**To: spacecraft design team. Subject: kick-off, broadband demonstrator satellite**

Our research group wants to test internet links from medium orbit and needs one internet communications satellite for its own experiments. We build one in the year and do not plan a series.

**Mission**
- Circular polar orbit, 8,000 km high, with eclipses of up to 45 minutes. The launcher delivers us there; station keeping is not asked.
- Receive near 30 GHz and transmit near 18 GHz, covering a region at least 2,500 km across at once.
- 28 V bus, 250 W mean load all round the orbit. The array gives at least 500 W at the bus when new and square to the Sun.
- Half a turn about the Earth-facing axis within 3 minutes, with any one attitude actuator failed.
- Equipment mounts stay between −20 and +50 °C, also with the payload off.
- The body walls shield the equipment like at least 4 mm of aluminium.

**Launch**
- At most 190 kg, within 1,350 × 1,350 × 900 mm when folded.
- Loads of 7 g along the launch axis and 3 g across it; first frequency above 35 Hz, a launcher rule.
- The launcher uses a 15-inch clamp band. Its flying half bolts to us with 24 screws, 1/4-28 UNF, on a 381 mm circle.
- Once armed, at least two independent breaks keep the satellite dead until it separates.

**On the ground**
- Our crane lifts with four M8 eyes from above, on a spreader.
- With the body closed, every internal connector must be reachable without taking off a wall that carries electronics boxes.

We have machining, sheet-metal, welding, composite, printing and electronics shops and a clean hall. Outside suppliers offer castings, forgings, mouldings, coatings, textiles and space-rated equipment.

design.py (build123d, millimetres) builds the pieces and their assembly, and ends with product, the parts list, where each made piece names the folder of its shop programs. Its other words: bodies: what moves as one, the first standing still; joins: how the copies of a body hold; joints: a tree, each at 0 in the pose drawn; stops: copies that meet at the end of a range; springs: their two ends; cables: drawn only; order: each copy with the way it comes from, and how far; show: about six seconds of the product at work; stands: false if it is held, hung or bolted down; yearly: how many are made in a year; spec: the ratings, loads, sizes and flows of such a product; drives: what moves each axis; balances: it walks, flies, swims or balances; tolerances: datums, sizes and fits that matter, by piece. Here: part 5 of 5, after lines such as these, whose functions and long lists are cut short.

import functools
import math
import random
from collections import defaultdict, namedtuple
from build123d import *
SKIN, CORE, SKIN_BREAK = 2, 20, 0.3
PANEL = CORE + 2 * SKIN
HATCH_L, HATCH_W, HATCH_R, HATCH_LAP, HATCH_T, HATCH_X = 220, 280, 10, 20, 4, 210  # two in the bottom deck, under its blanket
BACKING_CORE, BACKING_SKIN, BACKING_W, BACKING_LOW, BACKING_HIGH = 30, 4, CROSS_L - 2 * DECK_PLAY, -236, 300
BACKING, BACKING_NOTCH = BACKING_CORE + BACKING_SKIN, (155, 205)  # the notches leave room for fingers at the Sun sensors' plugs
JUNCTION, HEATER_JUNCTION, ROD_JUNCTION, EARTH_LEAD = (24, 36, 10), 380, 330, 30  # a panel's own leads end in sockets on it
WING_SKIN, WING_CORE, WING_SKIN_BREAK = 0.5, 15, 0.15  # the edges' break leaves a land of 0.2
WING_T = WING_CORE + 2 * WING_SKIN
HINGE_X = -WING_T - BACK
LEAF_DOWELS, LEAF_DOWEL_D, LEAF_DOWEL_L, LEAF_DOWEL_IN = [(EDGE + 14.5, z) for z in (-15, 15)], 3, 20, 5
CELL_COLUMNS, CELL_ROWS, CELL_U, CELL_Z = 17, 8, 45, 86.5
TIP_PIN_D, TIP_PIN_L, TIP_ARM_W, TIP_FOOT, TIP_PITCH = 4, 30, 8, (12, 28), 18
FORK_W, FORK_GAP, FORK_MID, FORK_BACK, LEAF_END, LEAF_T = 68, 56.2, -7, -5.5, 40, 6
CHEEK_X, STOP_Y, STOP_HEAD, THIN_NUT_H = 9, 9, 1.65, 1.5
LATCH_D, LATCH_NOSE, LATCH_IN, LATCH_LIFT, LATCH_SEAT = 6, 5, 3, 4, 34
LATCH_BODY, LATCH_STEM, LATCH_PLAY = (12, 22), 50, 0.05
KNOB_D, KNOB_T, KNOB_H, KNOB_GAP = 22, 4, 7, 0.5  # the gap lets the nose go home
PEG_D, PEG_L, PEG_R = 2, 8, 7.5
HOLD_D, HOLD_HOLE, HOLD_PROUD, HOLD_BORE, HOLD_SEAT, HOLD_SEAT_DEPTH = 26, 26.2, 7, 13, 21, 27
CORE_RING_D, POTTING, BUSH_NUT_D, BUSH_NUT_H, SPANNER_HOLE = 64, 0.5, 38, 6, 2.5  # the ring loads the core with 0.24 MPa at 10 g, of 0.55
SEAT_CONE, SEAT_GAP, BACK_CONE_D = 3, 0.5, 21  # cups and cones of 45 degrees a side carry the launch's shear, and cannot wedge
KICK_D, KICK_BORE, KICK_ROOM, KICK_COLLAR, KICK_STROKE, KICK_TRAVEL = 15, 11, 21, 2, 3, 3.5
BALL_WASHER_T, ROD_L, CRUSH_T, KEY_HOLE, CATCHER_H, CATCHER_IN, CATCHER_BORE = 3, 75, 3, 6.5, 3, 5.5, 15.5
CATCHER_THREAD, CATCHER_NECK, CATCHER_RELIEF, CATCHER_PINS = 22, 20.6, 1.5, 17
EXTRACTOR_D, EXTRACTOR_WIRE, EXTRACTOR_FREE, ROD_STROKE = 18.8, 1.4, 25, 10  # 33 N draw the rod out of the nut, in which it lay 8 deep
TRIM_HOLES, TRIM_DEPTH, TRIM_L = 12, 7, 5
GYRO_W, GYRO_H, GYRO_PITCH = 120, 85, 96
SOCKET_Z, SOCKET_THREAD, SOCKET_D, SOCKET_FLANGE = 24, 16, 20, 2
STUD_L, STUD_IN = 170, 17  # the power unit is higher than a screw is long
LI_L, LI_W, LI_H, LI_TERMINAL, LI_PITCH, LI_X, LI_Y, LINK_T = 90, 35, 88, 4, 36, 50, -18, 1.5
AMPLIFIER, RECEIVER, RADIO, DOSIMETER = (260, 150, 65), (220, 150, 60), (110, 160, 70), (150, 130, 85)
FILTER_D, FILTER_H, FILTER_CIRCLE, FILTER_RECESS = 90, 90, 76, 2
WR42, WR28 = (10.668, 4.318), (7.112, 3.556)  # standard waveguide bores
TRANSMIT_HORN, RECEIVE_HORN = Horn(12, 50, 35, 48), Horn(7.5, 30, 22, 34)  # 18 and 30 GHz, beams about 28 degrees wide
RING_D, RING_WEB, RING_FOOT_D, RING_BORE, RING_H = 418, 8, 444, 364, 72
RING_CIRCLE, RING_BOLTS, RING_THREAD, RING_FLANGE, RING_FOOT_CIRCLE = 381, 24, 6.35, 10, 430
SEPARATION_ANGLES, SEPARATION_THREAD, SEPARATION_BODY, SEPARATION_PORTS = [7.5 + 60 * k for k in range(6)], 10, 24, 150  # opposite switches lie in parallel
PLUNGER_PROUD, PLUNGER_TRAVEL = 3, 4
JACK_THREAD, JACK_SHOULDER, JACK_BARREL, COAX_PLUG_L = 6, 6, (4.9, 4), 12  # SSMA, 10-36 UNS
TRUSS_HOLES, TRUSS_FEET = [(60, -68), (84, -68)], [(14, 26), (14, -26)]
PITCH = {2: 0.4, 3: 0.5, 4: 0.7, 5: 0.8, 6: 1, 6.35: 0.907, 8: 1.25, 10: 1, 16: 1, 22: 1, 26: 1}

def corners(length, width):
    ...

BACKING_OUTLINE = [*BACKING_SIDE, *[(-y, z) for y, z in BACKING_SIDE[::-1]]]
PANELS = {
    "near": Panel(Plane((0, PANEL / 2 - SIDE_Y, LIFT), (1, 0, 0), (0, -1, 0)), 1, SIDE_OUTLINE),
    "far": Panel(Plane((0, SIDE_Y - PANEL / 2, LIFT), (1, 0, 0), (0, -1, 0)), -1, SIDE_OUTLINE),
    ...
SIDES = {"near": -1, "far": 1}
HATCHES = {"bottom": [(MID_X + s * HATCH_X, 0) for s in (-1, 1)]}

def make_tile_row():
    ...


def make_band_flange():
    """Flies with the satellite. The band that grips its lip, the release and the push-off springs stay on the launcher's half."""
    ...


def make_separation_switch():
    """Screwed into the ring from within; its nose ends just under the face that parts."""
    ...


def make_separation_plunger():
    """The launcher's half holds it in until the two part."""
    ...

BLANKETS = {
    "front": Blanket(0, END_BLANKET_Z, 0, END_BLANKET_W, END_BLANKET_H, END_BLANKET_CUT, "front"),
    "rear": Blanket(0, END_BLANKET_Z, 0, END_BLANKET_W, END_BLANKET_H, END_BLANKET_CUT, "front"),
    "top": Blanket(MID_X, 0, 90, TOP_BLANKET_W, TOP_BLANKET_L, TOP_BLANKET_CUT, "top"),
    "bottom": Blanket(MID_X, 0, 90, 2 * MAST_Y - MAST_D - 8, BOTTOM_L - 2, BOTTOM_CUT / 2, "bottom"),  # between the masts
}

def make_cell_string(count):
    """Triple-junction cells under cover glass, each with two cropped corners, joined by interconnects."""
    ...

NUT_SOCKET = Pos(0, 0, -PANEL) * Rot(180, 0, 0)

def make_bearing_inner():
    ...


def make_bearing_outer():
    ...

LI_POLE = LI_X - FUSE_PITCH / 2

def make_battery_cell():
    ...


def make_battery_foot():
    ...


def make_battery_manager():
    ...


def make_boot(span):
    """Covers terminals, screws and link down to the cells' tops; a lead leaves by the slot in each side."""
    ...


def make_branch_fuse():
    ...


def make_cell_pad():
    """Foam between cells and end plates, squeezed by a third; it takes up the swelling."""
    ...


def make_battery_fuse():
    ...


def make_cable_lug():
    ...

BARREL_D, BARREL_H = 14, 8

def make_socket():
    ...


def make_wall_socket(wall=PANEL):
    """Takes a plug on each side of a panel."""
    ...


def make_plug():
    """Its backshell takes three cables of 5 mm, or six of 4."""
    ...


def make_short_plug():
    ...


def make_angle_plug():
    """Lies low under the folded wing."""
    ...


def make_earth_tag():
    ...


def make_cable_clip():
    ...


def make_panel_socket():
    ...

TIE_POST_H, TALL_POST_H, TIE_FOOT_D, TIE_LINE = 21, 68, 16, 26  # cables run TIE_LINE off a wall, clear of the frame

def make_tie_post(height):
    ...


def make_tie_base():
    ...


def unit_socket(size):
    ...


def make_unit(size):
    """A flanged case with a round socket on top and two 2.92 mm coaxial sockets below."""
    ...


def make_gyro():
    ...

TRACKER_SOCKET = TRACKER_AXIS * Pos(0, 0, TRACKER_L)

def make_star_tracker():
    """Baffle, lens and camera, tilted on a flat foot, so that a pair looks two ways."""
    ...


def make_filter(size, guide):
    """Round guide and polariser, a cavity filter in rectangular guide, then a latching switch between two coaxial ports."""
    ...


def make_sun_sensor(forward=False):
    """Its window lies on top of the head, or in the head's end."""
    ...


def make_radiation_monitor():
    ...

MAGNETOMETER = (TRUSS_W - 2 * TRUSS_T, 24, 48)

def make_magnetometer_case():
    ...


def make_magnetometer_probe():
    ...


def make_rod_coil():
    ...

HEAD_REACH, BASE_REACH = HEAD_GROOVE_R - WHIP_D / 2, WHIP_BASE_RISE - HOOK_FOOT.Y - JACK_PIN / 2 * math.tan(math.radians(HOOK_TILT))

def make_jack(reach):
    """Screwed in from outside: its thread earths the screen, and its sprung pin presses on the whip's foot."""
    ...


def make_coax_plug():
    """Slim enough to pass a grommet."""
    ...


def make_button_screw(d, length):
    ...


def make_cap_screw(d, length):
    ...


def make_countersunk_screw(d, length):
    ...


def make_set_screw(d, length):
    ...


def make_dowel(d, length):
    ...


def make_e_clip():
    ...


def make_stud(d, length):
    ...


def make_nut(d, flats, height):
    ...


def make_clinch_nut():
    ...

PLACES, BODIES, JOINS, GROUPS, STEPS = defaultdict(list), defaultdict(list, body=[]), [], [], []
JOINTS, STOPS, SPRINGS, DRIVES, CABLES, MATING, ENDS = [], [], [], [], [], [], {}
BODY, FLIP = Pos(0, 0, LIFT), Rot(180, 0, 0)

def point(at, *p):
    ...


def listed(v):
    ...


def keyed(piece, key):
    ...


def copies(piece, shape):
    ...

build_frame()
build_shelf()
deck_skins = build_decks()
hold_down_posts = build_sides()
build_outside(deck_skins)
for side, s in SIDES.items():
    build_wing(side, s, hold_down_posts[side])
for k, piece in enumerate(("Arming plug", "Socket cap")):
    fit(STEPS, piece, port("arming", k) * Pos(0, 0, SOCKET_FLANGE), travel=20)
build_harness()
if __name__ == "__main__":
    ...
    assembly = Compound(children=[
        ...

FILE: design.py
        *copies("Battery cell", make_battery_cell()),  # Battery cell
        *copies("Cell pad", make_cell_pad()),  # Cell pad
        *copies("Battery fuse", make_battery_fuse()),  # Battery fuse
        *copies("Branch fuse", make_branch_fuse()),  # Branch fuse
        *copies("Battery manager", make_battery_manager()),  # Battery manager
        *copies("Battery foot", make_battery_foot()),  # Battery foot
        *copies("Cable lug", make_cable_lug()),  # Cable lug
        *copies("Link boot", make_boot(LI_PITCH)),  # Link boot
        *copies("Lug boot", make_boot(0)),  # Lug boot
        *copies("Socket", make_socket()),  # Socket
        *copies("Socket A", make_socket()),  # Socket A
        *copies("Socket B", make_socket()),  # Socket B
        *copies("Socket C", make_socket()),  # Socket C
        *copies("Socket D", make_socket()),  # Socket D
        *copies("Socket E", make_socket()),  # Socket E
        *copies("Plug", make_plug()),  # Plug
        *copies("Plug A", make_plug()),  # Plug A
        *copies("Plug B", make_plug()),  # Plug B
        *copies("Plug C", make_plug()),  # Plug C
        *copies("Plug D", make_plug()),  # Plug D
        *copies("Plug E", make_plug()),  # Plug E
        *copies("Wall socket", make_wall_socket()),  # Wall socket
        *copies("Long wall socket", make_wall_socket(PANEL + BACKING)),  # Long wall socket
        *copies("Panel socket", make_panel_socket()),  # Panel socket
        *copies("Short plug", make_short_plug()),  # Short plug
        *copies("Wing plug", make_angle_plug()),  # Wing plug
        *copies("Socket cap", make_short_plug()),  # Socket cap
        *copies("Head jack", make_jack(HEAD_REACH)),  # Head jack
        *copies("Base jack", make_jack(BASE_REACH)),  # Base jack
        *copies("Coax plug", make_coax_plug()),  # Coax plug
        *copies("Earth tag", make_earth_tag()),  # Earth tag
        *copies("Cable clip", make_cable_clip()),  # Cable clip
        *copies("Tie base", make_tie_base()),  # Tie base
        *copies("Tie post", make_tie_post(TIE_POST_H)),  # Tie post
        *copies("Tall tie post", make_tie_post(TALL_POST_H)),  # Tall tie post
        *copies("Star tracker", make_star_tracker()),  # Star tracker
        *copies("Separation switch", make_separation_switch()),  # Separation switch
        *copies("Separation plunger", make_separation_plunger()),  # Separation plunger
        *copies("Clamp band flange", make_band_flange()),  # Clamp band flange
        *copies("Arming socket", make_wall_socket()),  # Arming socket

        *copies("Arming plug", make_short_plug()),  # Arming plug
        *copies("Sun sensor", make_sun_sensor()),  # Sun sensor
        *copies("Front Sun sensor", make_sun_sensor(forward=True)),  # Front Sun sensor
        *copies("Radiation monitor", make_radiation_monitor()),  # Radiation monitor
        *copies("Magnetometer case", make_magnetometer_case()),  # Magnetometer case
        *copies("Magnetometer probe", make_magnetometer_probe()),  # Magnetometer probe
        *copies("Rod coil", make_rod_coil()),  # Rod coil
        *copies("Dowel", make_dowel(4, 12)),  # Dowel
        *copies("Knob peg", make_dowel(PEG_D, PEG_L)),  # Knob peg
        *copies("Leaf dowel", make_dowel(LEAF_DOWEL_D, LEAF_DOWEL_L)),  # Leaf dowel
        *copies("Tip pin", make_dowel(TIP_PIN_D, TIP_PIN_L)),  # Tip pin
        *copies("E-clip", make_e_clip()),  # E-clip
        *copies("Lock nut", make_nut(3, 5.5, THIN_NUT_H)),  # Lock nut
        *copies("Clinch nut", make_clinch_nut()),  # Clinch nut
        *copies("Mirror tile row", make_tile_row()),  # Mirror tile row
        *copies("Cell string", make_cell_string(CELL_COLUMNS)),  # Cell string
        *copies("Half string", make_cell_string(CELL_COLUMNS // 2)),  # Half string
        *copies("Bearing inner ring", make_bearing_inner()),  # Bearing inner ring
        *copies("Bearing outer ring", make_bearing_outer()),  # Bearing outer ring
        *copies("Gyro unit", make_gyro()),  # Gyro unit
        *copies("Power amplifier", make_unit(AMPLIFIER)),  # Power amplifier
        *copies("Receiver", make_unit(RECEIVER)),  # Receiver
        *copies("Command radio", make_unit(RADIO)),  # Command radio
        *copies("Dosimeter", make_unit(DOSIMETER)),  # Dosimeter
        *copies("Transmit filter", make_filter(TRANSMIT_HORN, WR42)),  # Transmit filter
        *copies("Receive filter", make_filter(RECEIVE_HORN, WR28)),  # Receive filter
        *copies("Hold-down rod", make_cap_screw(6, ROD_L)),  # Hold-down rod
        *copies("Frame screw", make_countersunk_screw(6, 40)),  # Frame screw
        *copies("Rail screw", make_countersunk_screw(5, 35)),  # Rail screw
        *copies("Hatch screw", make_countersunk_screw(5, 16)),  # Hatch screw
        *copies("Ring screw", make_cap_screw(RING_THREAD, 19)),  # Ring screw
        *copies("Panel screw", make_button_screw(5, 35)),  # Panel screw
        *copies("Foot screw", make_button_screw(5, 16)),  # Foot screw
        *copies("Whip base screw", make_button_screw(5, 55)),  # Whip base screw
        *copies("Cap screw", make_button_screw(4, 25)),  # Cap screw
        *copies("Bracket screw", make_button_screw(4, 22)),  # Bracket screw
        *copies("Battery screw", make_button_screw(4, 16)),  # Battery screw
        *copies("Horn screw", make_cap_screw(4, 16)),  # Horn screw
        *copies("Filter screw", make_button_screw(5, 25)),  # Filter screw
        *copies("Post screw", make_button_screw(5, 25)),  # Post screw
        *copies("Terminal screw", make_button_screw(4, 8)),  # Terminal screw
        *copies("Monitor screw", make_button_screw(4, 30)),  # Monitor screw
        *copies("Stop screw", make_button_screw(3, 10)),  # Stop screw
        *copies("Board screw", make_button_screw(3, 6)),  # Board screw
        *copies("Flywheel screw", make_button_screw(3, 16)),  # Flywheel screw
        *copies("Cover screw", make_button_screw(3, 10)),  # Cover screw
        *copies("Shaft screw", make_button_screw(5, 12)),  # Shaft screw
        *copies("Trim screw", make_set_screw(3, TRIM_L)),  # Trim screw
        *copies("Damper screw", make_button_screw(3, 8)),  # Damper screw
        *copies("Tip screw", make_button_screw(3, 16)),  # Tip screw
        *copies("Stack screw", make_cap_screw(5, 120)),  # Stack screw
        *copies("Stack stud", make_stud(5, STUD_L)),  # Stack stud
        *copies("Stack nut", make_nut(5, 8, 4.7)),  # Stack nut
        *copies("Battery bolt", make_cap_screw(5, 120)),  # Battery bolt
        *copies("Closing screw", make_cap_screw(5, 65)),  # Closing screw
        *copies("Block screw", make_cap_screw(5, 25)),  # Block screw
        *copies("Lid screw", make_cap_screw(4, 12)),  # Lid screw
        *copies("Switch screw", make_cap_screw(2, 10)),  # Switch screw
    ])


def made(name, material, finish, **more):
    return {name: {"folder": name.lower().replace(" ", "_").replace("-", "_"), "material": material, "finish": finish, **more}}


def bought(name, sold_as, material, finish, grams, **more):
    return {name: {"bought": sold_as, "material": material, "finish": finish, "grams": grams, **more}}


def thread(male, d, start, end, pitch=None):
    return {"male": male, "d": d, "pitch": pitch or PITCH[d], "from": listed(start), "to": listed(end)}


def barrel(at=Location()):
    return thread(True, BARREL_D, point(at, 0, 0, SOCKET_FLANGE + BARREL_H), point(at, 0, 0, SOCKET_FLANGE), 1)


def honeycomb(panel, outline, depth, finish):
    cell, density = ("1/8", 192) if panel in ("rear", "backing") else ("3/16", 72)  # the rear deck carries the launch
    area = abs(sum(a[0] * b[1] - a[1] * b[0] for a, b in zip(outline, outline[1:] + outline[:1]))) / 2 - len(HATCHES.get(panel, ())) * HATCH_L * HATCH_W
    return bought(panel.capitalize() + " core", f"vented aluminium honeycomb {cell}, {density} kg/m3, {depth} mm, cut and edge-taped: {panel}", "aluminium honeycomb", finish,
                  round(area * depth * density * 1e-6))


def quilt(panel):
    size = BLANKETS[panel]
    area = size.width * size.length - 2 * size.cut ** 2 - (panel == "rear") * math.pi * RING_FOOT_D ** 2 / 4
    return bought(panel.capitalize() + " quilt", f"multilayer insulation, 15 aluminised films between nets, 350 g/m2, stitched, earthed and cut: {panel}", "fabric", "silver",
                  round(area * 350e-6))


def jack(name, reach, grams):
    return bought(name, f"SSMA jack M6 with a sprung pin {reach:.0f} long, 50 ohm", "stainless steel and PTFE", "nickel", grams,
                  threads=[thread(True, JACK_THREAD, (0, 0, 0), (0, 0, -8)), thread(True, JACK_BARREL[0], (0, 0, JACK_SHOULDER + JACK_BARREL[1]), (0, 0, JACK_SHOULDER), 0.7)])


FOIL, AMBER, PALE, LILAC, CELL_BLUE = "#dfa408 plastic", "#c08c10 paint", "#d4d4d4 paint", "#a4a6c8 paint", "#20409a plastic"
PLUG_THREAD = thread(False, BARREL_D, (0, 0, 0), (0, 0, BARREL_H + 0.5), 1)
WALL_THREADS = [barrel(), barrel(Pos(0, 0, -PANEL) * FLIP)]
BEARING_PAIR = "matched pair of angular-contact ball bearings 7000 AC DB, 10 x 26 x 16, preload 130 N"
BUSH_THREAD = thread(True, HOLD_D, (0, 0, HINGE_X + SEAT_GAP), (0, 0, 2 - WING_T))
SEPARATION_SWITCH, KNOB_REST = "sealed separation switch M10 x 1 with sprung plunger, 10 N, 28 V 5 A", PEG_L - KNOB_T - KNOB_GAP


def connectors(key):
    return {**bought(keyed("Socket", key), f"round socket M16 x 1, keyed {key}, 24 contacts of 3 A, with O-ring", "aluminium", "nickel", 16,
                     threads=[thread(True, SOCKET_THREAD, (0, 0, 0), (0, 0, -9)), barrel()]),
            **bought(keyed("Plug", key), f"round plug, keyed {key}, with screw ring and clamping backshell for a 12 mm bundle, 24 contacts of 3 A", "aluminium", "nickel", 24,
                     threads=[PLUG_THREAD])}


def latches(value, line="", how="slide"):
    return {f"{joint['name']}.{how}": value for joint in JOINTS if joint["type"] == "turn-slide" and line in joint["name"]}


def plungers(depth):
    return {f"separation {k + 1}": depth for k in range(len(SEPARATION_ANGLES))}


def both(line, angle):
    return {f"{side} {line}": angle for side in SIDES}


product = {
    "name": "Skif-D broadband demonstrator satellite",
    "yearly": 1,
    "pieces": {
        **made("Post", "aluminium 6061-T6", "black anodised aluminium"),
        **made("Long bar", "aluminium 6061-T6", "black anodised aluminium"),
        **made("Cross bar", "aluminium 6061-T6", "black anodised aluminium"),
        **made("Cable rail", "aluminium 6061-T6", "aluminium"),
        **made("Lifting block", "aluminium 6061-T6", "#74767c paint"),
        **made("Corner plate", "aluminium 6061-T6", "aluminium"),
        **made("Radiator skin", "aluminium 6061-T6", "black paint"),
        **made("Near skin", "aluminium 6061-T6", "black paint"),
        **made("Far skin", "aluminium 6061-T6", "black paint"),
        **made("Front skin", "aluminium 6061-T6", AMBER),
        **made("Rear skin", "aluminium 6061-T6", AMBER),
        **made("Backing skin", "aluminium 6061-T6", "black paint"),
        **made("Top skin", "aluminium 6061-T6", "aluminium"),
        **made("Ceiling skin", "aluminium 6061-T6", "black paint"),
        **made("Bottom skin", "aluminium 6061-T6", AMBER),
        **made("Shelf skin", "aluminium 6061-T6", "aluminium"),
        **made("Hatch", "aluminium 6061-T6", "aluminium"),
        **made("Threaded insert", "aluminium 6061-T6", "aluminium"),
        **made("Plain insert", "aluminium 6061-T6", "aluminium"),
        **made("Spacer", "aluminium 6061-T6", "aluminium"),
        **made("Separation ring", "aluminium 7075-T6", "aluminium"),
        **made("Front blanket", "fabric", FOIL),
        **made("Rear blanket", "fabric", FOIL),
        **made("Top blanket", "fabric", FOIL),
        **made("Bottom blanket", "fabric", FOIL),
        **made("Border blanket", "fabric", "black plastic"),
        **made("Inner wing skin", "aluminium 6061-T6", PALE),
        **made("Outer wing skin", "aluminium 6061-T6", PALE),
        **made("End bar", "aluminium 6061-T6", "#6a6a6c paint"),
        **made("Side rail", "aluminium 6061-T6", PALE),
        **made("Hinge cap", "aluminium 7075-T6", "aluminium"),
        **made("Tip arm", "aluminium 6061-T6", PALE),
        **made("Tip keeper", "aluminium 6061-T6", "black plastic"),
        **made("Snubber post", "aluminium 6061-T6", "aluminium"),
        **made("Hinge fork", "aluminium 7075-T6", LILAC),
        **made("Hinge tongue", "aluminium 7075-T6", "aluminium"),
        **made("Hinge pin", "stainless steel 420", "stainless steel"),
        **made("Spring drum", "acetal (POM)", "white plastic"),
        **made("Thrust washer", "acetal (POM)", "white plastic"),
        **made("Root spring", "stainless spring steel 301", "stainless steel"),
        **made("Middle spring", "stainless spring steel 301", "stainless steel"),
        **made("Latch pin", "stainless steel 420", "stainless steel", threads=[thread(True, 3, (0, 0, LATCH_STEM), (0, 0, LEAF_END - 1))]),
        **made("Latch knob", "aluminium 6061-T6", "aluminium", threads=[thread(False, 3, (0, 0, 0), (0, 0, KNOB_H))]),
        **made("Latch spring", "stainless steel 304", "stainless steel"),
        **made("Root bracket", "aluminium 7075-T6", LILAC),
        **made("Hinge tube", "aluminium 6061-T6", "white paint"),
        **made("Tube plug", "aluminium 6061-T6", "aluminium"),
        **made("Hold-down bush", "aluminium 7075-T6", "anodised aluminium", threads=[BUSH_THREAD, thread(False, CATCHER_THREAD, (0, 0, HOLD_PROUD), (0, 0, 0))]),
        **made("Cone bush", "stainless steel 303", "#c8c8c8 plastic", threads=[BUSH_THREAD]),
        **made("Bush nut", "aluminium 6061-T6", "anodised aluminium", threads=[thread(False, HOLD_D, (0, 0, 0), (0, 0, BUSH_NUT_H))]),
        **made("Core ring", "aluminium 6061-T6", "aluminium"),
        **made("Doubler", "aluminium 6061-T6", PALE),
        **made("Rod catcher", "stainless steel 303", "white paint", threads=[thread(True, CATCHER_THREAD, (0, 0, -CATCHER_IN), (0, 0, -CATCHER_RELIEF))]),
        **made("Rod cup", "stainless steel 303", "stainless steel"),
        **made("Extractor spring", "stainless steel 304", "stainless steel"),
        **made("Hold-down post", "aluminium 7075-T6", "anodised aluminium"),
        **made("Kick sleeve", "acetal (POM)", "black plastic"),
        **made("Kick spring", "stainless steel 304", "stainless steel"),
        **made("Wheel base", "aluminium 6061-T6", "black anodised aluminium"),
        **made("Wheel lid", "aluminium 6061-T6", "black anodised aluminium"),
        **made("Bearing cover", "aluminium 6061-T6", "black anodised aluminium"),
        **made("Wheel shaft", "stainless steel 303", "stainless steel"),
        **made("Shaft cap", "stainless steel 303", "stainless steel"),
        **made("Flywheel", "stainless steel 303", "stainless steel"),
        **made("Wheel board", "FR4", "green"),
        **made("Wheel pyramid", "aluminium 5052-H32", "aluminium"),
        **made("Power tray", "aluminium 6061-T6", "black anodised aluminium"),
        **made("Power lid", "aluminium 6061-T6", "black anodised aluminium"),
        **made("Power board", "FR4", "green"),
        **made("Computer tray", "aluminium 6061-T6", "black anodised aluminium"),
        **made("Computer lid", "aluminium 6061-T6", "black anodised aluminium"),
        **made("Computer board", "FR4", "green"),
        **made("Interface board", "FR4", "green"),
        **made("Interface tray", "aluminium 6061-T6", "black anodised aluminium"),
        **made("Battery tray", "aluminium 6061-T6", "aluminium"),
        **made("Battery cover", "aluminium 6061-T6", "aluminium"),
        **made("Cover liner", "PET", "#e8e0c8 plastic"),
        **made("End plate", "aluminium 6061-T6", "aluminium"),
        **made("Tie bar", "aluminium 6061-T6", "aluminium"),
        **made("Cell link", "copper", "copper"),
        **made("Transmit horn", "aluminium 6061-T6", "silver"),
        **made("Receive horn", "aluminium 6061-T6", "silver"),
        **made("Monitor stand", "aluminium 5052-H32", "#c8b478 paint"),
        **made("Left truss", "aluminium 5052-H32", "#7a6838 paint"),
        **made("Right truss", "aluminium 5052-H32", "#7a6838 paint"),
        **made("Rod tube", "aluminium 6061-T6", "white paint"),
        **made("Rod tip", "aluminium 6061-T6", "white paint"),
        **made("Rod head", "aluminium 6061-T6", "white paint"),
        **made("Rod clamp", "aluminium 6061-T6", "aluminium"),
        **made("Antenna mast", "aluminium 6061-T6", "#3a3a3c paint"),
        **made("Antenna head", "aluminium 6061-T6", "#3a3a3c paint"),
        **made("Whip insulator", "PC", "grey plastic"),
        **made("Straight whip", "stainless steel 304", "stainless steel"),
        **made("Hooked whip", "stainless steel 304", "stainless steel"),
        **made("Whip base", "aluminium 6061-T6", "white paint"),
        **{name: piece for panel in PANELS for name, piece in honeycomb(panel, PANELS[panel].outline, CORE, AMBER if panel == "bottom" else "black paint").items()},
        **honeycomb("backing", BACKING_OUTLINE, BACKING_CORE, "black paint"),
        **bought("Wing core", f"vented aluminium honeycomb 1/4, 37 kg/m3, {WING_CORE} mm, cut to size", "aluminium honeycomb", "aluminium", 360),
        **{name: piece for panel in BLANKETS for name, piece in quilt(panel).items()},
        **bought("Blanket pad", "conductive self-adhesive hook-and-loop pad 25 x 50", "silvered nylon", "grey plastic", 1.2),
        **bought("Heat pipe", "heat pipe 10 x 20 x 780, twin grooved bore, ammonia", "aluminium", "aluminium", 300),
        **bought("Film heater", "polyimide film heater 100 x 40, 28 V 15 W, with a prime and a redundant element, each with thermostat and thermal fuse", "polyimide", "orange plastic", 3),
        **bought("Grommet", "silicone sleeve grommet for a 12 mm hole, 24 long", "silicone", "black rubber", 1.6),
        **bought("Wing grommet", "silicone sleeve grommet for an 8 mm hole, 16 long", "silicone", "white rubber", 0.5),
        **bought("Shelf grommet", "silicone sleeve grommet for a 90 mm hole, 24 long", "silicone", "black rubber", 13),
        **bought("Mirror tile row", "row of 21 optical solar reflectors, silvered glass", "glass", "#b4b4b6 plastic", 20),  # laid one by one
        **bought("Cell string", "string of 17 triple-junction solar cells under cover glass on polyimide film, 40 V 0.6 A", "glass", CELL_BLUE, 75),
        **bought("Half string", "string of 8 triple-junction solar cells under cover glass on polyimide film, 19 V 0.6 A", "glass", CELL_BLUE, 35),
        **bought("Terminal board", "potted terminal board with 8 blocking diodes, 100 V 1 A each, and two 47k bleed resistors", "epoxy", "grey plastic", 20),
        **bought("Snubber pad", "self-adhesive silicone bumper 12 x 3", "silicone", "grey rubber", 0.4),
        **bought("Flanged bush", "flanged composite bush 6 x 8 x 4, flange 12", "mild steel strip with sintered bronze and PTFE lining", "tin-plated steel", 1.13),
        **bought("Switch case", "vacuum-rated latch switch with plunger, 0.75 N, 28 V 1 A", "pbt", "black plastic", 0.5),
        **bought("Switch plunger", "vacuum-rated latch switch with plunger, 0.75 N, 28 V 1 A", "pbt", "red plastic", 0.01),
        **bought("Damper case", "viscous rotary damper 20 x 16, 2 N m s/rad", "stainless steel", "stainless steel", 28),
        **bought("Damper arm", "viscous rotary damper 20 x 16, 2 N m s/rad", "stainless steel", "stainless steel", 5),
        **bought("Ball washer", "spherical washer and seat 6.4 x 15 x 3", "stainless steel", "stainless steel", 3.4),
        **bought("Crush pad", "crushable aluminium honeycomb ring 15 x 6.5 x 3", "aluminium honeycomb", "aluminium", 0.2),
        **bought("Release nut", "resettable shape-memory release nut M6 with flange, 11 kN, prime and redundant circuits of 28 V 3 A", "titanium", "titanium", 150, threads=[barrel(NUT_SOCKET)]),
        **bought("Motor stator", "frameless torque motor 50 x 8, bore 26, 28 V winding, 0.05 N m at 5000 rpm, Hall sensors", "laminated silicon steel and copper", "copper", 85),
        **bought("Motor rotor", "frameless torque motor 50 x 8, bore 26, 28 V winding, 0.05 N m at 5000 rpm, Hall sensors", "steel ring with neodymium magnets", "nickel", 32.5),
        **bought("Wave spring", "wave spring washer for a 26 mm bore, 24.8 x 21 x 0.3, 2.35 high when free, 40 N at 1.4", "spring steel", "bright steel", 0.32, flexible=True),
        **bought("Pair inner rings", BEARING_PAIR, "bearing steel", "bright steel", 11),
        **bought("Pair outer rings", BEARING_PAIR, "bearing steel", "bright steel", 27),
        **bought("Driver thermal pad", "self-adhesive thermal pad 18 x 18 x 7, soft, insulating, low-outgassing, 3 W/m K", "silicone", "grey rubber", 6.5),
        **bought("Diode thermal pad", "self-adhesive thermal pad 70 x 20 x 6, soft, insulating, low-outgassing, 3 W/m K", "silicone", "grey rubber", 24),
        **bought("Battery cell", "prismatic lithium-ion cell 3.6 V 21 Ah, sleeved, with M4 terminals, protection and thermistor", "aluminium", "aluminium", 610,
                 threads=[thread(False, 4, (s * LI_POLE, 0, LI_H + LI_TERMINAL), (s * LI_POLE, 0, LI_H + LI_TERMINAL - 9)) for s in (-1, 1)]),
        **bought("Cell pad", "self-adhesive silicone foam pad 70 x 80 x 1.5", "foam", "grey rubber", 2.5),
        **bought("Battery fuse", "MIDI bolt-down fuse 30 A 58 V", "copper", "tin-plated copper", 4),
        **bought("Branch fuse", "solid-body fuse 15 A 72 V with solder leads", "ceramic", "black plastic", 2.5),
        **bought("Battery manager", "potted management unit for 8 lithium-ion cells, 30 A: main switch, balancing, thermistors, no charge under 0 C, charge port, RS-485",
                 "aluminium", "aluminium", 140),
        **bought("Battery foot", "glass-epoxy spacer 5.5 x 12 x 4", "glass-epoxy", "green plastic", 0.7),
        **bought("Cable lug", "crimp ring terminal M4, 4 mm2", "copper", "tin-plated copper", 1.1),
        **bought("Link boot", "silicone busbar boot 50 x 14", "silicone", "red rubber", 1.7),
        **bought("Lug boot", "silicone terminal boot 14 x 14", "silicone", "red rubber", 0.6),
        **{name: piece for key in "NABCDE" for name, piece in connectors(key).items()},
        **bought("Wall socket", "keyed round feed-through socket for a 24 mm panel, 24 contacts of 3 A", "aluminium", "gold", 25, threads=WALL_THREADS),
        **bought("Long wall socket", f"keyed round feed-through socket for a {PANEL + BACKING} mm panel, 24 contacts of 3 A", "aluminium", "gold", 45,
                 threads=[barrel(), barrel(Pos(0, 0, -PANEL - BACKING) * FLIP)]),
        **bought("Panel socket", "round socket, keyed C, on a potted base with solder terminals, 24 contacts of 3 A", "aluminium", "nickel", 22, threads=[barrel(Pos(0, 0, JUNCTION[2]))]),
        **bought("Short plug", "keyed round plug with screw ring, potted, 24 contacts of 3 A", "aluminium", "gold", 9, threads=[PLUG_THREAD]),
        **bought("Wing plug", "keyed round right-angle plug with screw ring and cable clamp, 24 contacts of 3 A", "aluminium", "black anodised aluminium", 11, threads=[PLUG_THREAD]),
        **bought("Socket cap", "screening cap for a round socket", "aluminium", "nickel", 5, threads=[PLUG_THREAD]),
        **jack("Head jack", HEAD_REACH, 4),
        **jack("Base jack", BASE_REACH, 4.5),
        **bought("Coax plug", "SSMA crimp plug for 2.5 mm cable, 50 ohm", "stainless steel", "blackened steel", 2, threads=[thread(False, JACK_BARREL[0], (0, 0, 0), (0, 0, JACK_BARREL[1] + 0.5), 0.7)]),
        **bought("Earth tag", "solder tag 16 x 10 x 0.5", "copper", "tin-plated copper", 0.7),
        **bought("Cable clip", "bonded clip for a cable of 4 to 5 mm", "PEEK", "white plastic", 1.6),
        **bought("Tie base", "bonded cable tie base 16 x 60", "PEEK", "white plastic", 6),
        **bought("Tie post", "bonded cable tie stand-off 16 x 21", "PEEK", "white plastic", 2.2),
        **bought("Tall tie post", "bonded cable tie stand-off 16 x 68", "PEEK", "white plastic", 6),
        **bought("Gyro unit", "three-axis fibre-optic gyro, 28 V 12 W", "aluminium", "black paint", 1900,
                 threads=[barrel(Pos(0, 0, GYRO_H)), *[thread(False, 5, (*p, 0), (*p, 15)) for p in corners(GYRO_PITCH, GYRO_PITCH)]]),
        **bought("Star tracker", "star tracker with baffle, 28 V 4 W", "aluminium", "black paint", 1400, threads=[barrel(TRACKER_SOCKET)]),
        **bought("Sun sensor", "two-axis Sun sensor with RS-485, 28 V 0.3 W", "aluminium", "#8a7430 paint", 50),
        **bought("Front Sun sensor", "two-axis Sun sensor with RS-485, end window, 28 V 0.3 W", "aluminium", "#8a7430 paint", 50),
        **bought("Magnetometer case", "three-axis fluxgate magnetometer, 28 V 0.7 W", "aluminium", "#e8dcb4 paint", 120,
                 threads=[thread(False, 4, (s * MAGNETOMETER[0] / 2, y, z), (s * (MAGNETOMETER[0] / 2 - 9), y, z)) for s in (-1, 1) for z, y in TRUSS_HOLES]),
        **bought("Magnetometer probe", "three-axis fluxgate magnetometer, 28 V 0.7 W", "aluminium", "grey paint", 50),
        **bought("Radiation monitor", "charged-particle monitor, 28 V 2 W", "aluminium", "#74767c paint", 400),
        **bought("Dosimeter", "dose and particle spectrometer, 28 V 6 W", "aluminium", "aluminium", 2900, threads=[barrel(unit_socket(DOSIMETER))]),
        **bought("Power amplifier", "channel and solid-state power amplifier, 18 GHz, 28 V 70 W", "aluminium", "gold", 4400, threads=[barrel(unit_socket(AMPLIFIER))]),
        **bought("Receiver", "low-noise receiver and converter, 30 to 18 GHz, 28 V 15 W", "aluminium", "gold", 3200, threads=[barrel(unit_socket(RECEIVER))]),
        **bought("Command radio", "telemetry and command transceiver, 28 V 12 W", "aluminium", "aluminium", 1900, threads=[barrel(unit_socket(RADIO))]),
        **bought("Transmit filter", "circular polariser, WR42 band filter and latching two-way switch, 18 GHz, 28 V 2 W", "aluminium", "silver", 400, threads=[barrel(Pos(0, 0, FILTER_H))]),
        **bought("Receive filter", "circular polariser, WR28 band filter and latching two-way switch, 30 GHz, 28 V 2 W", "aluminium", "silver", 410, threads=[barrel(Pos(0, 0, FILTER_H))]),
        **bought("Separation switch", SEPARATION_SWITCH, "stainless steel", "stainless steel", 50, threads=[thread(True, SEPARATION_THREAD, (0, 0, RING_FLANGE), (0, 0, 0))]),
        **bought("Separation plunger", SEPARATION_SWITCH, "stainless steel", "stainless steel", 2.4),
        **bought("Clamp band flange", "flying half of a 15-inch clamp-band separation system, 24 holes on 381", "aluminium", "aluminium", 1560),
        **bought("Ring screw", "socket head cap screw 1/4-28 UNF x 3/4", "stainless steel", "stainless steel", 7.5, threads=[thread(True, RING_THREAD, (0, 0, 0), (0, 0, -19))]),
        **bought("Arming socket", "round feed-through socket for the arming plug, keyed B, 24 contacts of 3 A", "aluminium", "nickel", 25, threads=WALL_THREADS),
        **bought("Arming plug", "round shorting plug, keyed B, with screw ring, 28 V 30 A", "aluminium", "nickel", 9, threads=[PLUG_THREAD]),
        **bought("Rod coil", "bonded copper coil 18.8 x 12.2 x 205, 28 V 2 W", "copper", "copper", 220),
        **bought("Rod core", "soft-magnetic rod 12 x 205, iron with 48% nickel, ASTM A753 type 2, hydrogen-annealed to 5 A/m, unplated", "iron-nickel alloy", "nickel", 190),
        "Bearing inner ring": {"bought": "BEARING 6000"},
        "Bearing outer ring": {"bought": "BEARING 6000"},
        "Lid seal": {"bought": "ORING 124.4x2"},
        "Cover seal": {"bought": "ORING 23x1.5"},
        "Dowel": {"bought": "ISO2338 4x12"},
        "Knob peg": {"bought": f"ISO2338 {PEG_D}x{PEG_L}"},
        "Leaf dowel": {"bought": f"ISO2338 {LEAF_DOWEL_D}x{LEAF_DOWEL_L}"},
        "Tip pin": {"bought": f"ISO2338 {TIP_PIN_D}x{TIP_PIN_L}"},
        "E-clip": {"bought": "DIN6799 5"},
        "Lock nut": {"bought": "ISO4035 M3"},
        "Clinch nut": {"bought": "CLINCH M4"},
        "Hold-down rod": {"bought": f"ISO4762 M6x{ROD_L}", "finish": "titanium"},  # drawn back after release; folded, 8 mm in the release nut at 6 kN
        "Frame screw": {"bought": "ISO10642 M6x40"},
        "Rail screw": {"bought": "ISO10642 M5x35"},
        "Hatch screw": {"bought": "ISO10642 M5x16"},
        "Panel screw": {"bought": "ISO7380 M5x35", "finish": "blackened steel"},
        "Foot screw": {"bought": "ISO7380 M5x16"},
        "Whip base screw": {"bought": "ISO7380 M5x55"},
        "Cap screw": {"bought": "ISO7380 M4x25"},
        "Bracket screw": {"bought": "ISO7380 M4x22"},
        "Battery screw": {"bought": "ISO7380 M4x16"},
        "Horn screw": {"bought": "ISO4762 M4x16"},
        "Filter screw": {"bought": "ISO7380 M5x25"},
        "Post screw": {"bought": "ISO7380 M5x25"},
        "Terminal screw": {"bought": "ISO7380 M4x8"},
        "Monitor screw": {"bought": "ISO7380 M4x30"},
        "Stop screw": {"bought": "ISO7380 M3x10"},
        "Board screw": {"bought": "ISO7380 M3x6"},
        "Flywheel screw": {"bought": "ISO7380 M3x16"},
        "Cover screw": {"bought": "ISO7380 M3x10"},
        "Shaft screw": {"bought": "ISO7380 M5x12"},
        "Trim screw": {"bought": f"ISO4026 M3x{TRIM_L}"},
        "Damper screw": {"bought": "ISO7380 M3x8"},
        "Tip screw": {"bought": "ISO7380 M3x16"},
        "Stack screw": {"bought": "ISO4762 M5x120"},
        "Stack stud": {"bought": f"ROD M5x{STUD_L}"},
        "Stack nut": {"bought": "ISO4032 M5"},
        "Battery bolt": {"bought": "ISO4762 M5x120"},
        "Closing screw": {"bought": "ISO4762 M5x65"},
        "Block screw": {"bought": "ISO4762 M5x25"},
        "Lid screw": {"bought": "ISO4762 M4x12"},
        "Switch screw": {"bought": "ISO4762 M2x10"},
    },
    # Before coating, each leaf is screwed to its end bar or bracket, a bar's two leaves with one ground mandrel through their pivots,
    # and the dowel holes are drilled and reamed through both
    "tolerances": {"together": [["End bar", "Hinge tongue"], ["End bar", "Hinge fork"], ["Root bracket", "Hinge fork"]]},
    "bodies": BODIES,
    # "glue" is epoxy in panels, rods and antennas, silicone under cells, tiles, grommets, boots and crush pads, tape under the border blankets,
    # and retaining compound on motor rings and damper fingers.
    "joins": JOINS,
    "joints": JOINTS,
    "stops": STOPS,
    "springs": SPRINGS,
    "drives": DRIVES,
    # Rails. Array: 24 strings of 17 cells and 8 of 16, about 40 V 0.6 A each, 9.6 A a wing, by the wing cables to the shunt stages
    # of power boards 1 and 2. Bus: 28.8 V, 32.4 V when charged, 19 A at most. The battery (8 cells, 600 Wh, 30 A fuse) reaches each of the
    # four power boards by a 15 A fuse, a socket (36 A) and a cable of its own; the board's socket bears 18 A, and each of its tantalums
    # lies behind a 1 A fuse. The manager reports cell volts, current and temperature, by which the boards' controllers shunt
    # array sections to hold the charge to 0.3 C; under 0 C it takes no charge. The ground socket charges it and talks to the computers.
    # Outputs are switched, and fused at 6.3 A; a board bears 13.5 A. Boards 1 and 2, each 8.5 A: amplifier 2.5 A, receiver 0.6 A, radio 0.5 A,
    # computer 0.3 A, and two channels of the interface board, 2.3 A each at peak. Board 3 (prime) or 4 (redundant), 7.5 A: two rows of
    # radiator heaters 3.2 A each, and the battery's 1.1 A; 13.5 A for the second in which two release nuts take 3 A each.
    # A filter's switch latches toward the amplifier or receiver that comes on. 3.3 V is made on each board.
    # Each of the four interface channels has its own supply, controller and line, drives a torque rod, and gives switched and fused 28 V
    # to one wheel (1.5 A at peak; its own board drives the three phases and reads the Hall sensors) and up to three sensors.
    # Latch switches report through the wing cables.
    # Stop circuit, four breaks in the power line before any output: the arming plug carries the battery's plus, separation switches 3 and 6
    # hold the manager's main switch open, and 1 and 4, and 2 and 5, each hold a series transistor open on every power board. The two of a
    # pair lie in parallel, on cables of their own, so that either closes its break. Until the launcher
    # is gone the battery feeds only its manager's 50 uA. The arming plug also closes the outputs' gate return, against a lit array.
    # Earth: the return is bonded to both radiators at power board 3, and each wing panel bleeds to it through its terminal board. Coats are
    # masked at tags, pads, threads and bolted faces. Each bundle holds its returns, and is drawn as one round cable
    "cables": CABLES,
    "order": GROUPS + STEPS,
    "show": [
        {"move": latches(LATCH_LIFT), "seconds": 0.1},
        {"move": latches(90, how="turn"), "seconds": 0.1},
        {"move": latches(KNOB_REST), "seconds": 0.1},
        {"move": both("middle", 180), "seconds": 0.8},
        {"move": both("root", 89.6), "seconds": 0.6},
        {"move": {**both("root", 90), **both("kick sleeve", KICK_STROKE)}, "seconds": 0.1},
        {"move": {**latches(LATCH_LIFT), **both("hold-down rod", ROD_STROKE)}, "seconds": 0.1},
        {"move": latches(0, how="turn"), "seconds": 0.1},
        {"move": {**latches(LATCH_IN + 0.05), **plungers(PLUNGER_PROUD)}, "seconds": 0.2},
        {"move": plungers(0), "seconds": 0.1},
        {"move": both("hold-down rod", 0), "seconds": 0.1},
        {"move": {**both("root", 89.6), **both("kick sleeve", 0)}, "seconds": 0.1},
        {"move": both("root", 3), "seconds": 1.1},
        {"move": {**both("root", 0), **both("middle", 175)}, "seconds": 0.1},
        {"move": latches(0, "root"), "seconds": 0.1},
        {"move": both("middle", 0), "seconds": 1.6},
        {"move": latches(0, "middle"), "seconds": 0.1},
        {"move": {drive["joint"]: 1440 for drive in DRIVES}, "seconds": 0.8, "steady": True},
    ],
    "stands": False,  # on the ground a clamp band holds its ring to a stand or to the launcher
    "balances": True,  # it flies
    "spec": {
        "grams": 166300, "volts": 28, "watts": 250,
        "hot": {f"Film heater-{k + 1}": 40 for k in range(len(PLACES["Film heater"]))},
        "loads": [{"joint": f"{side} {line}", "newton_metres": moment} for side in SIDES for line, moment in (("root", 20), ("middle", 7))],  # as they latch
    },
}
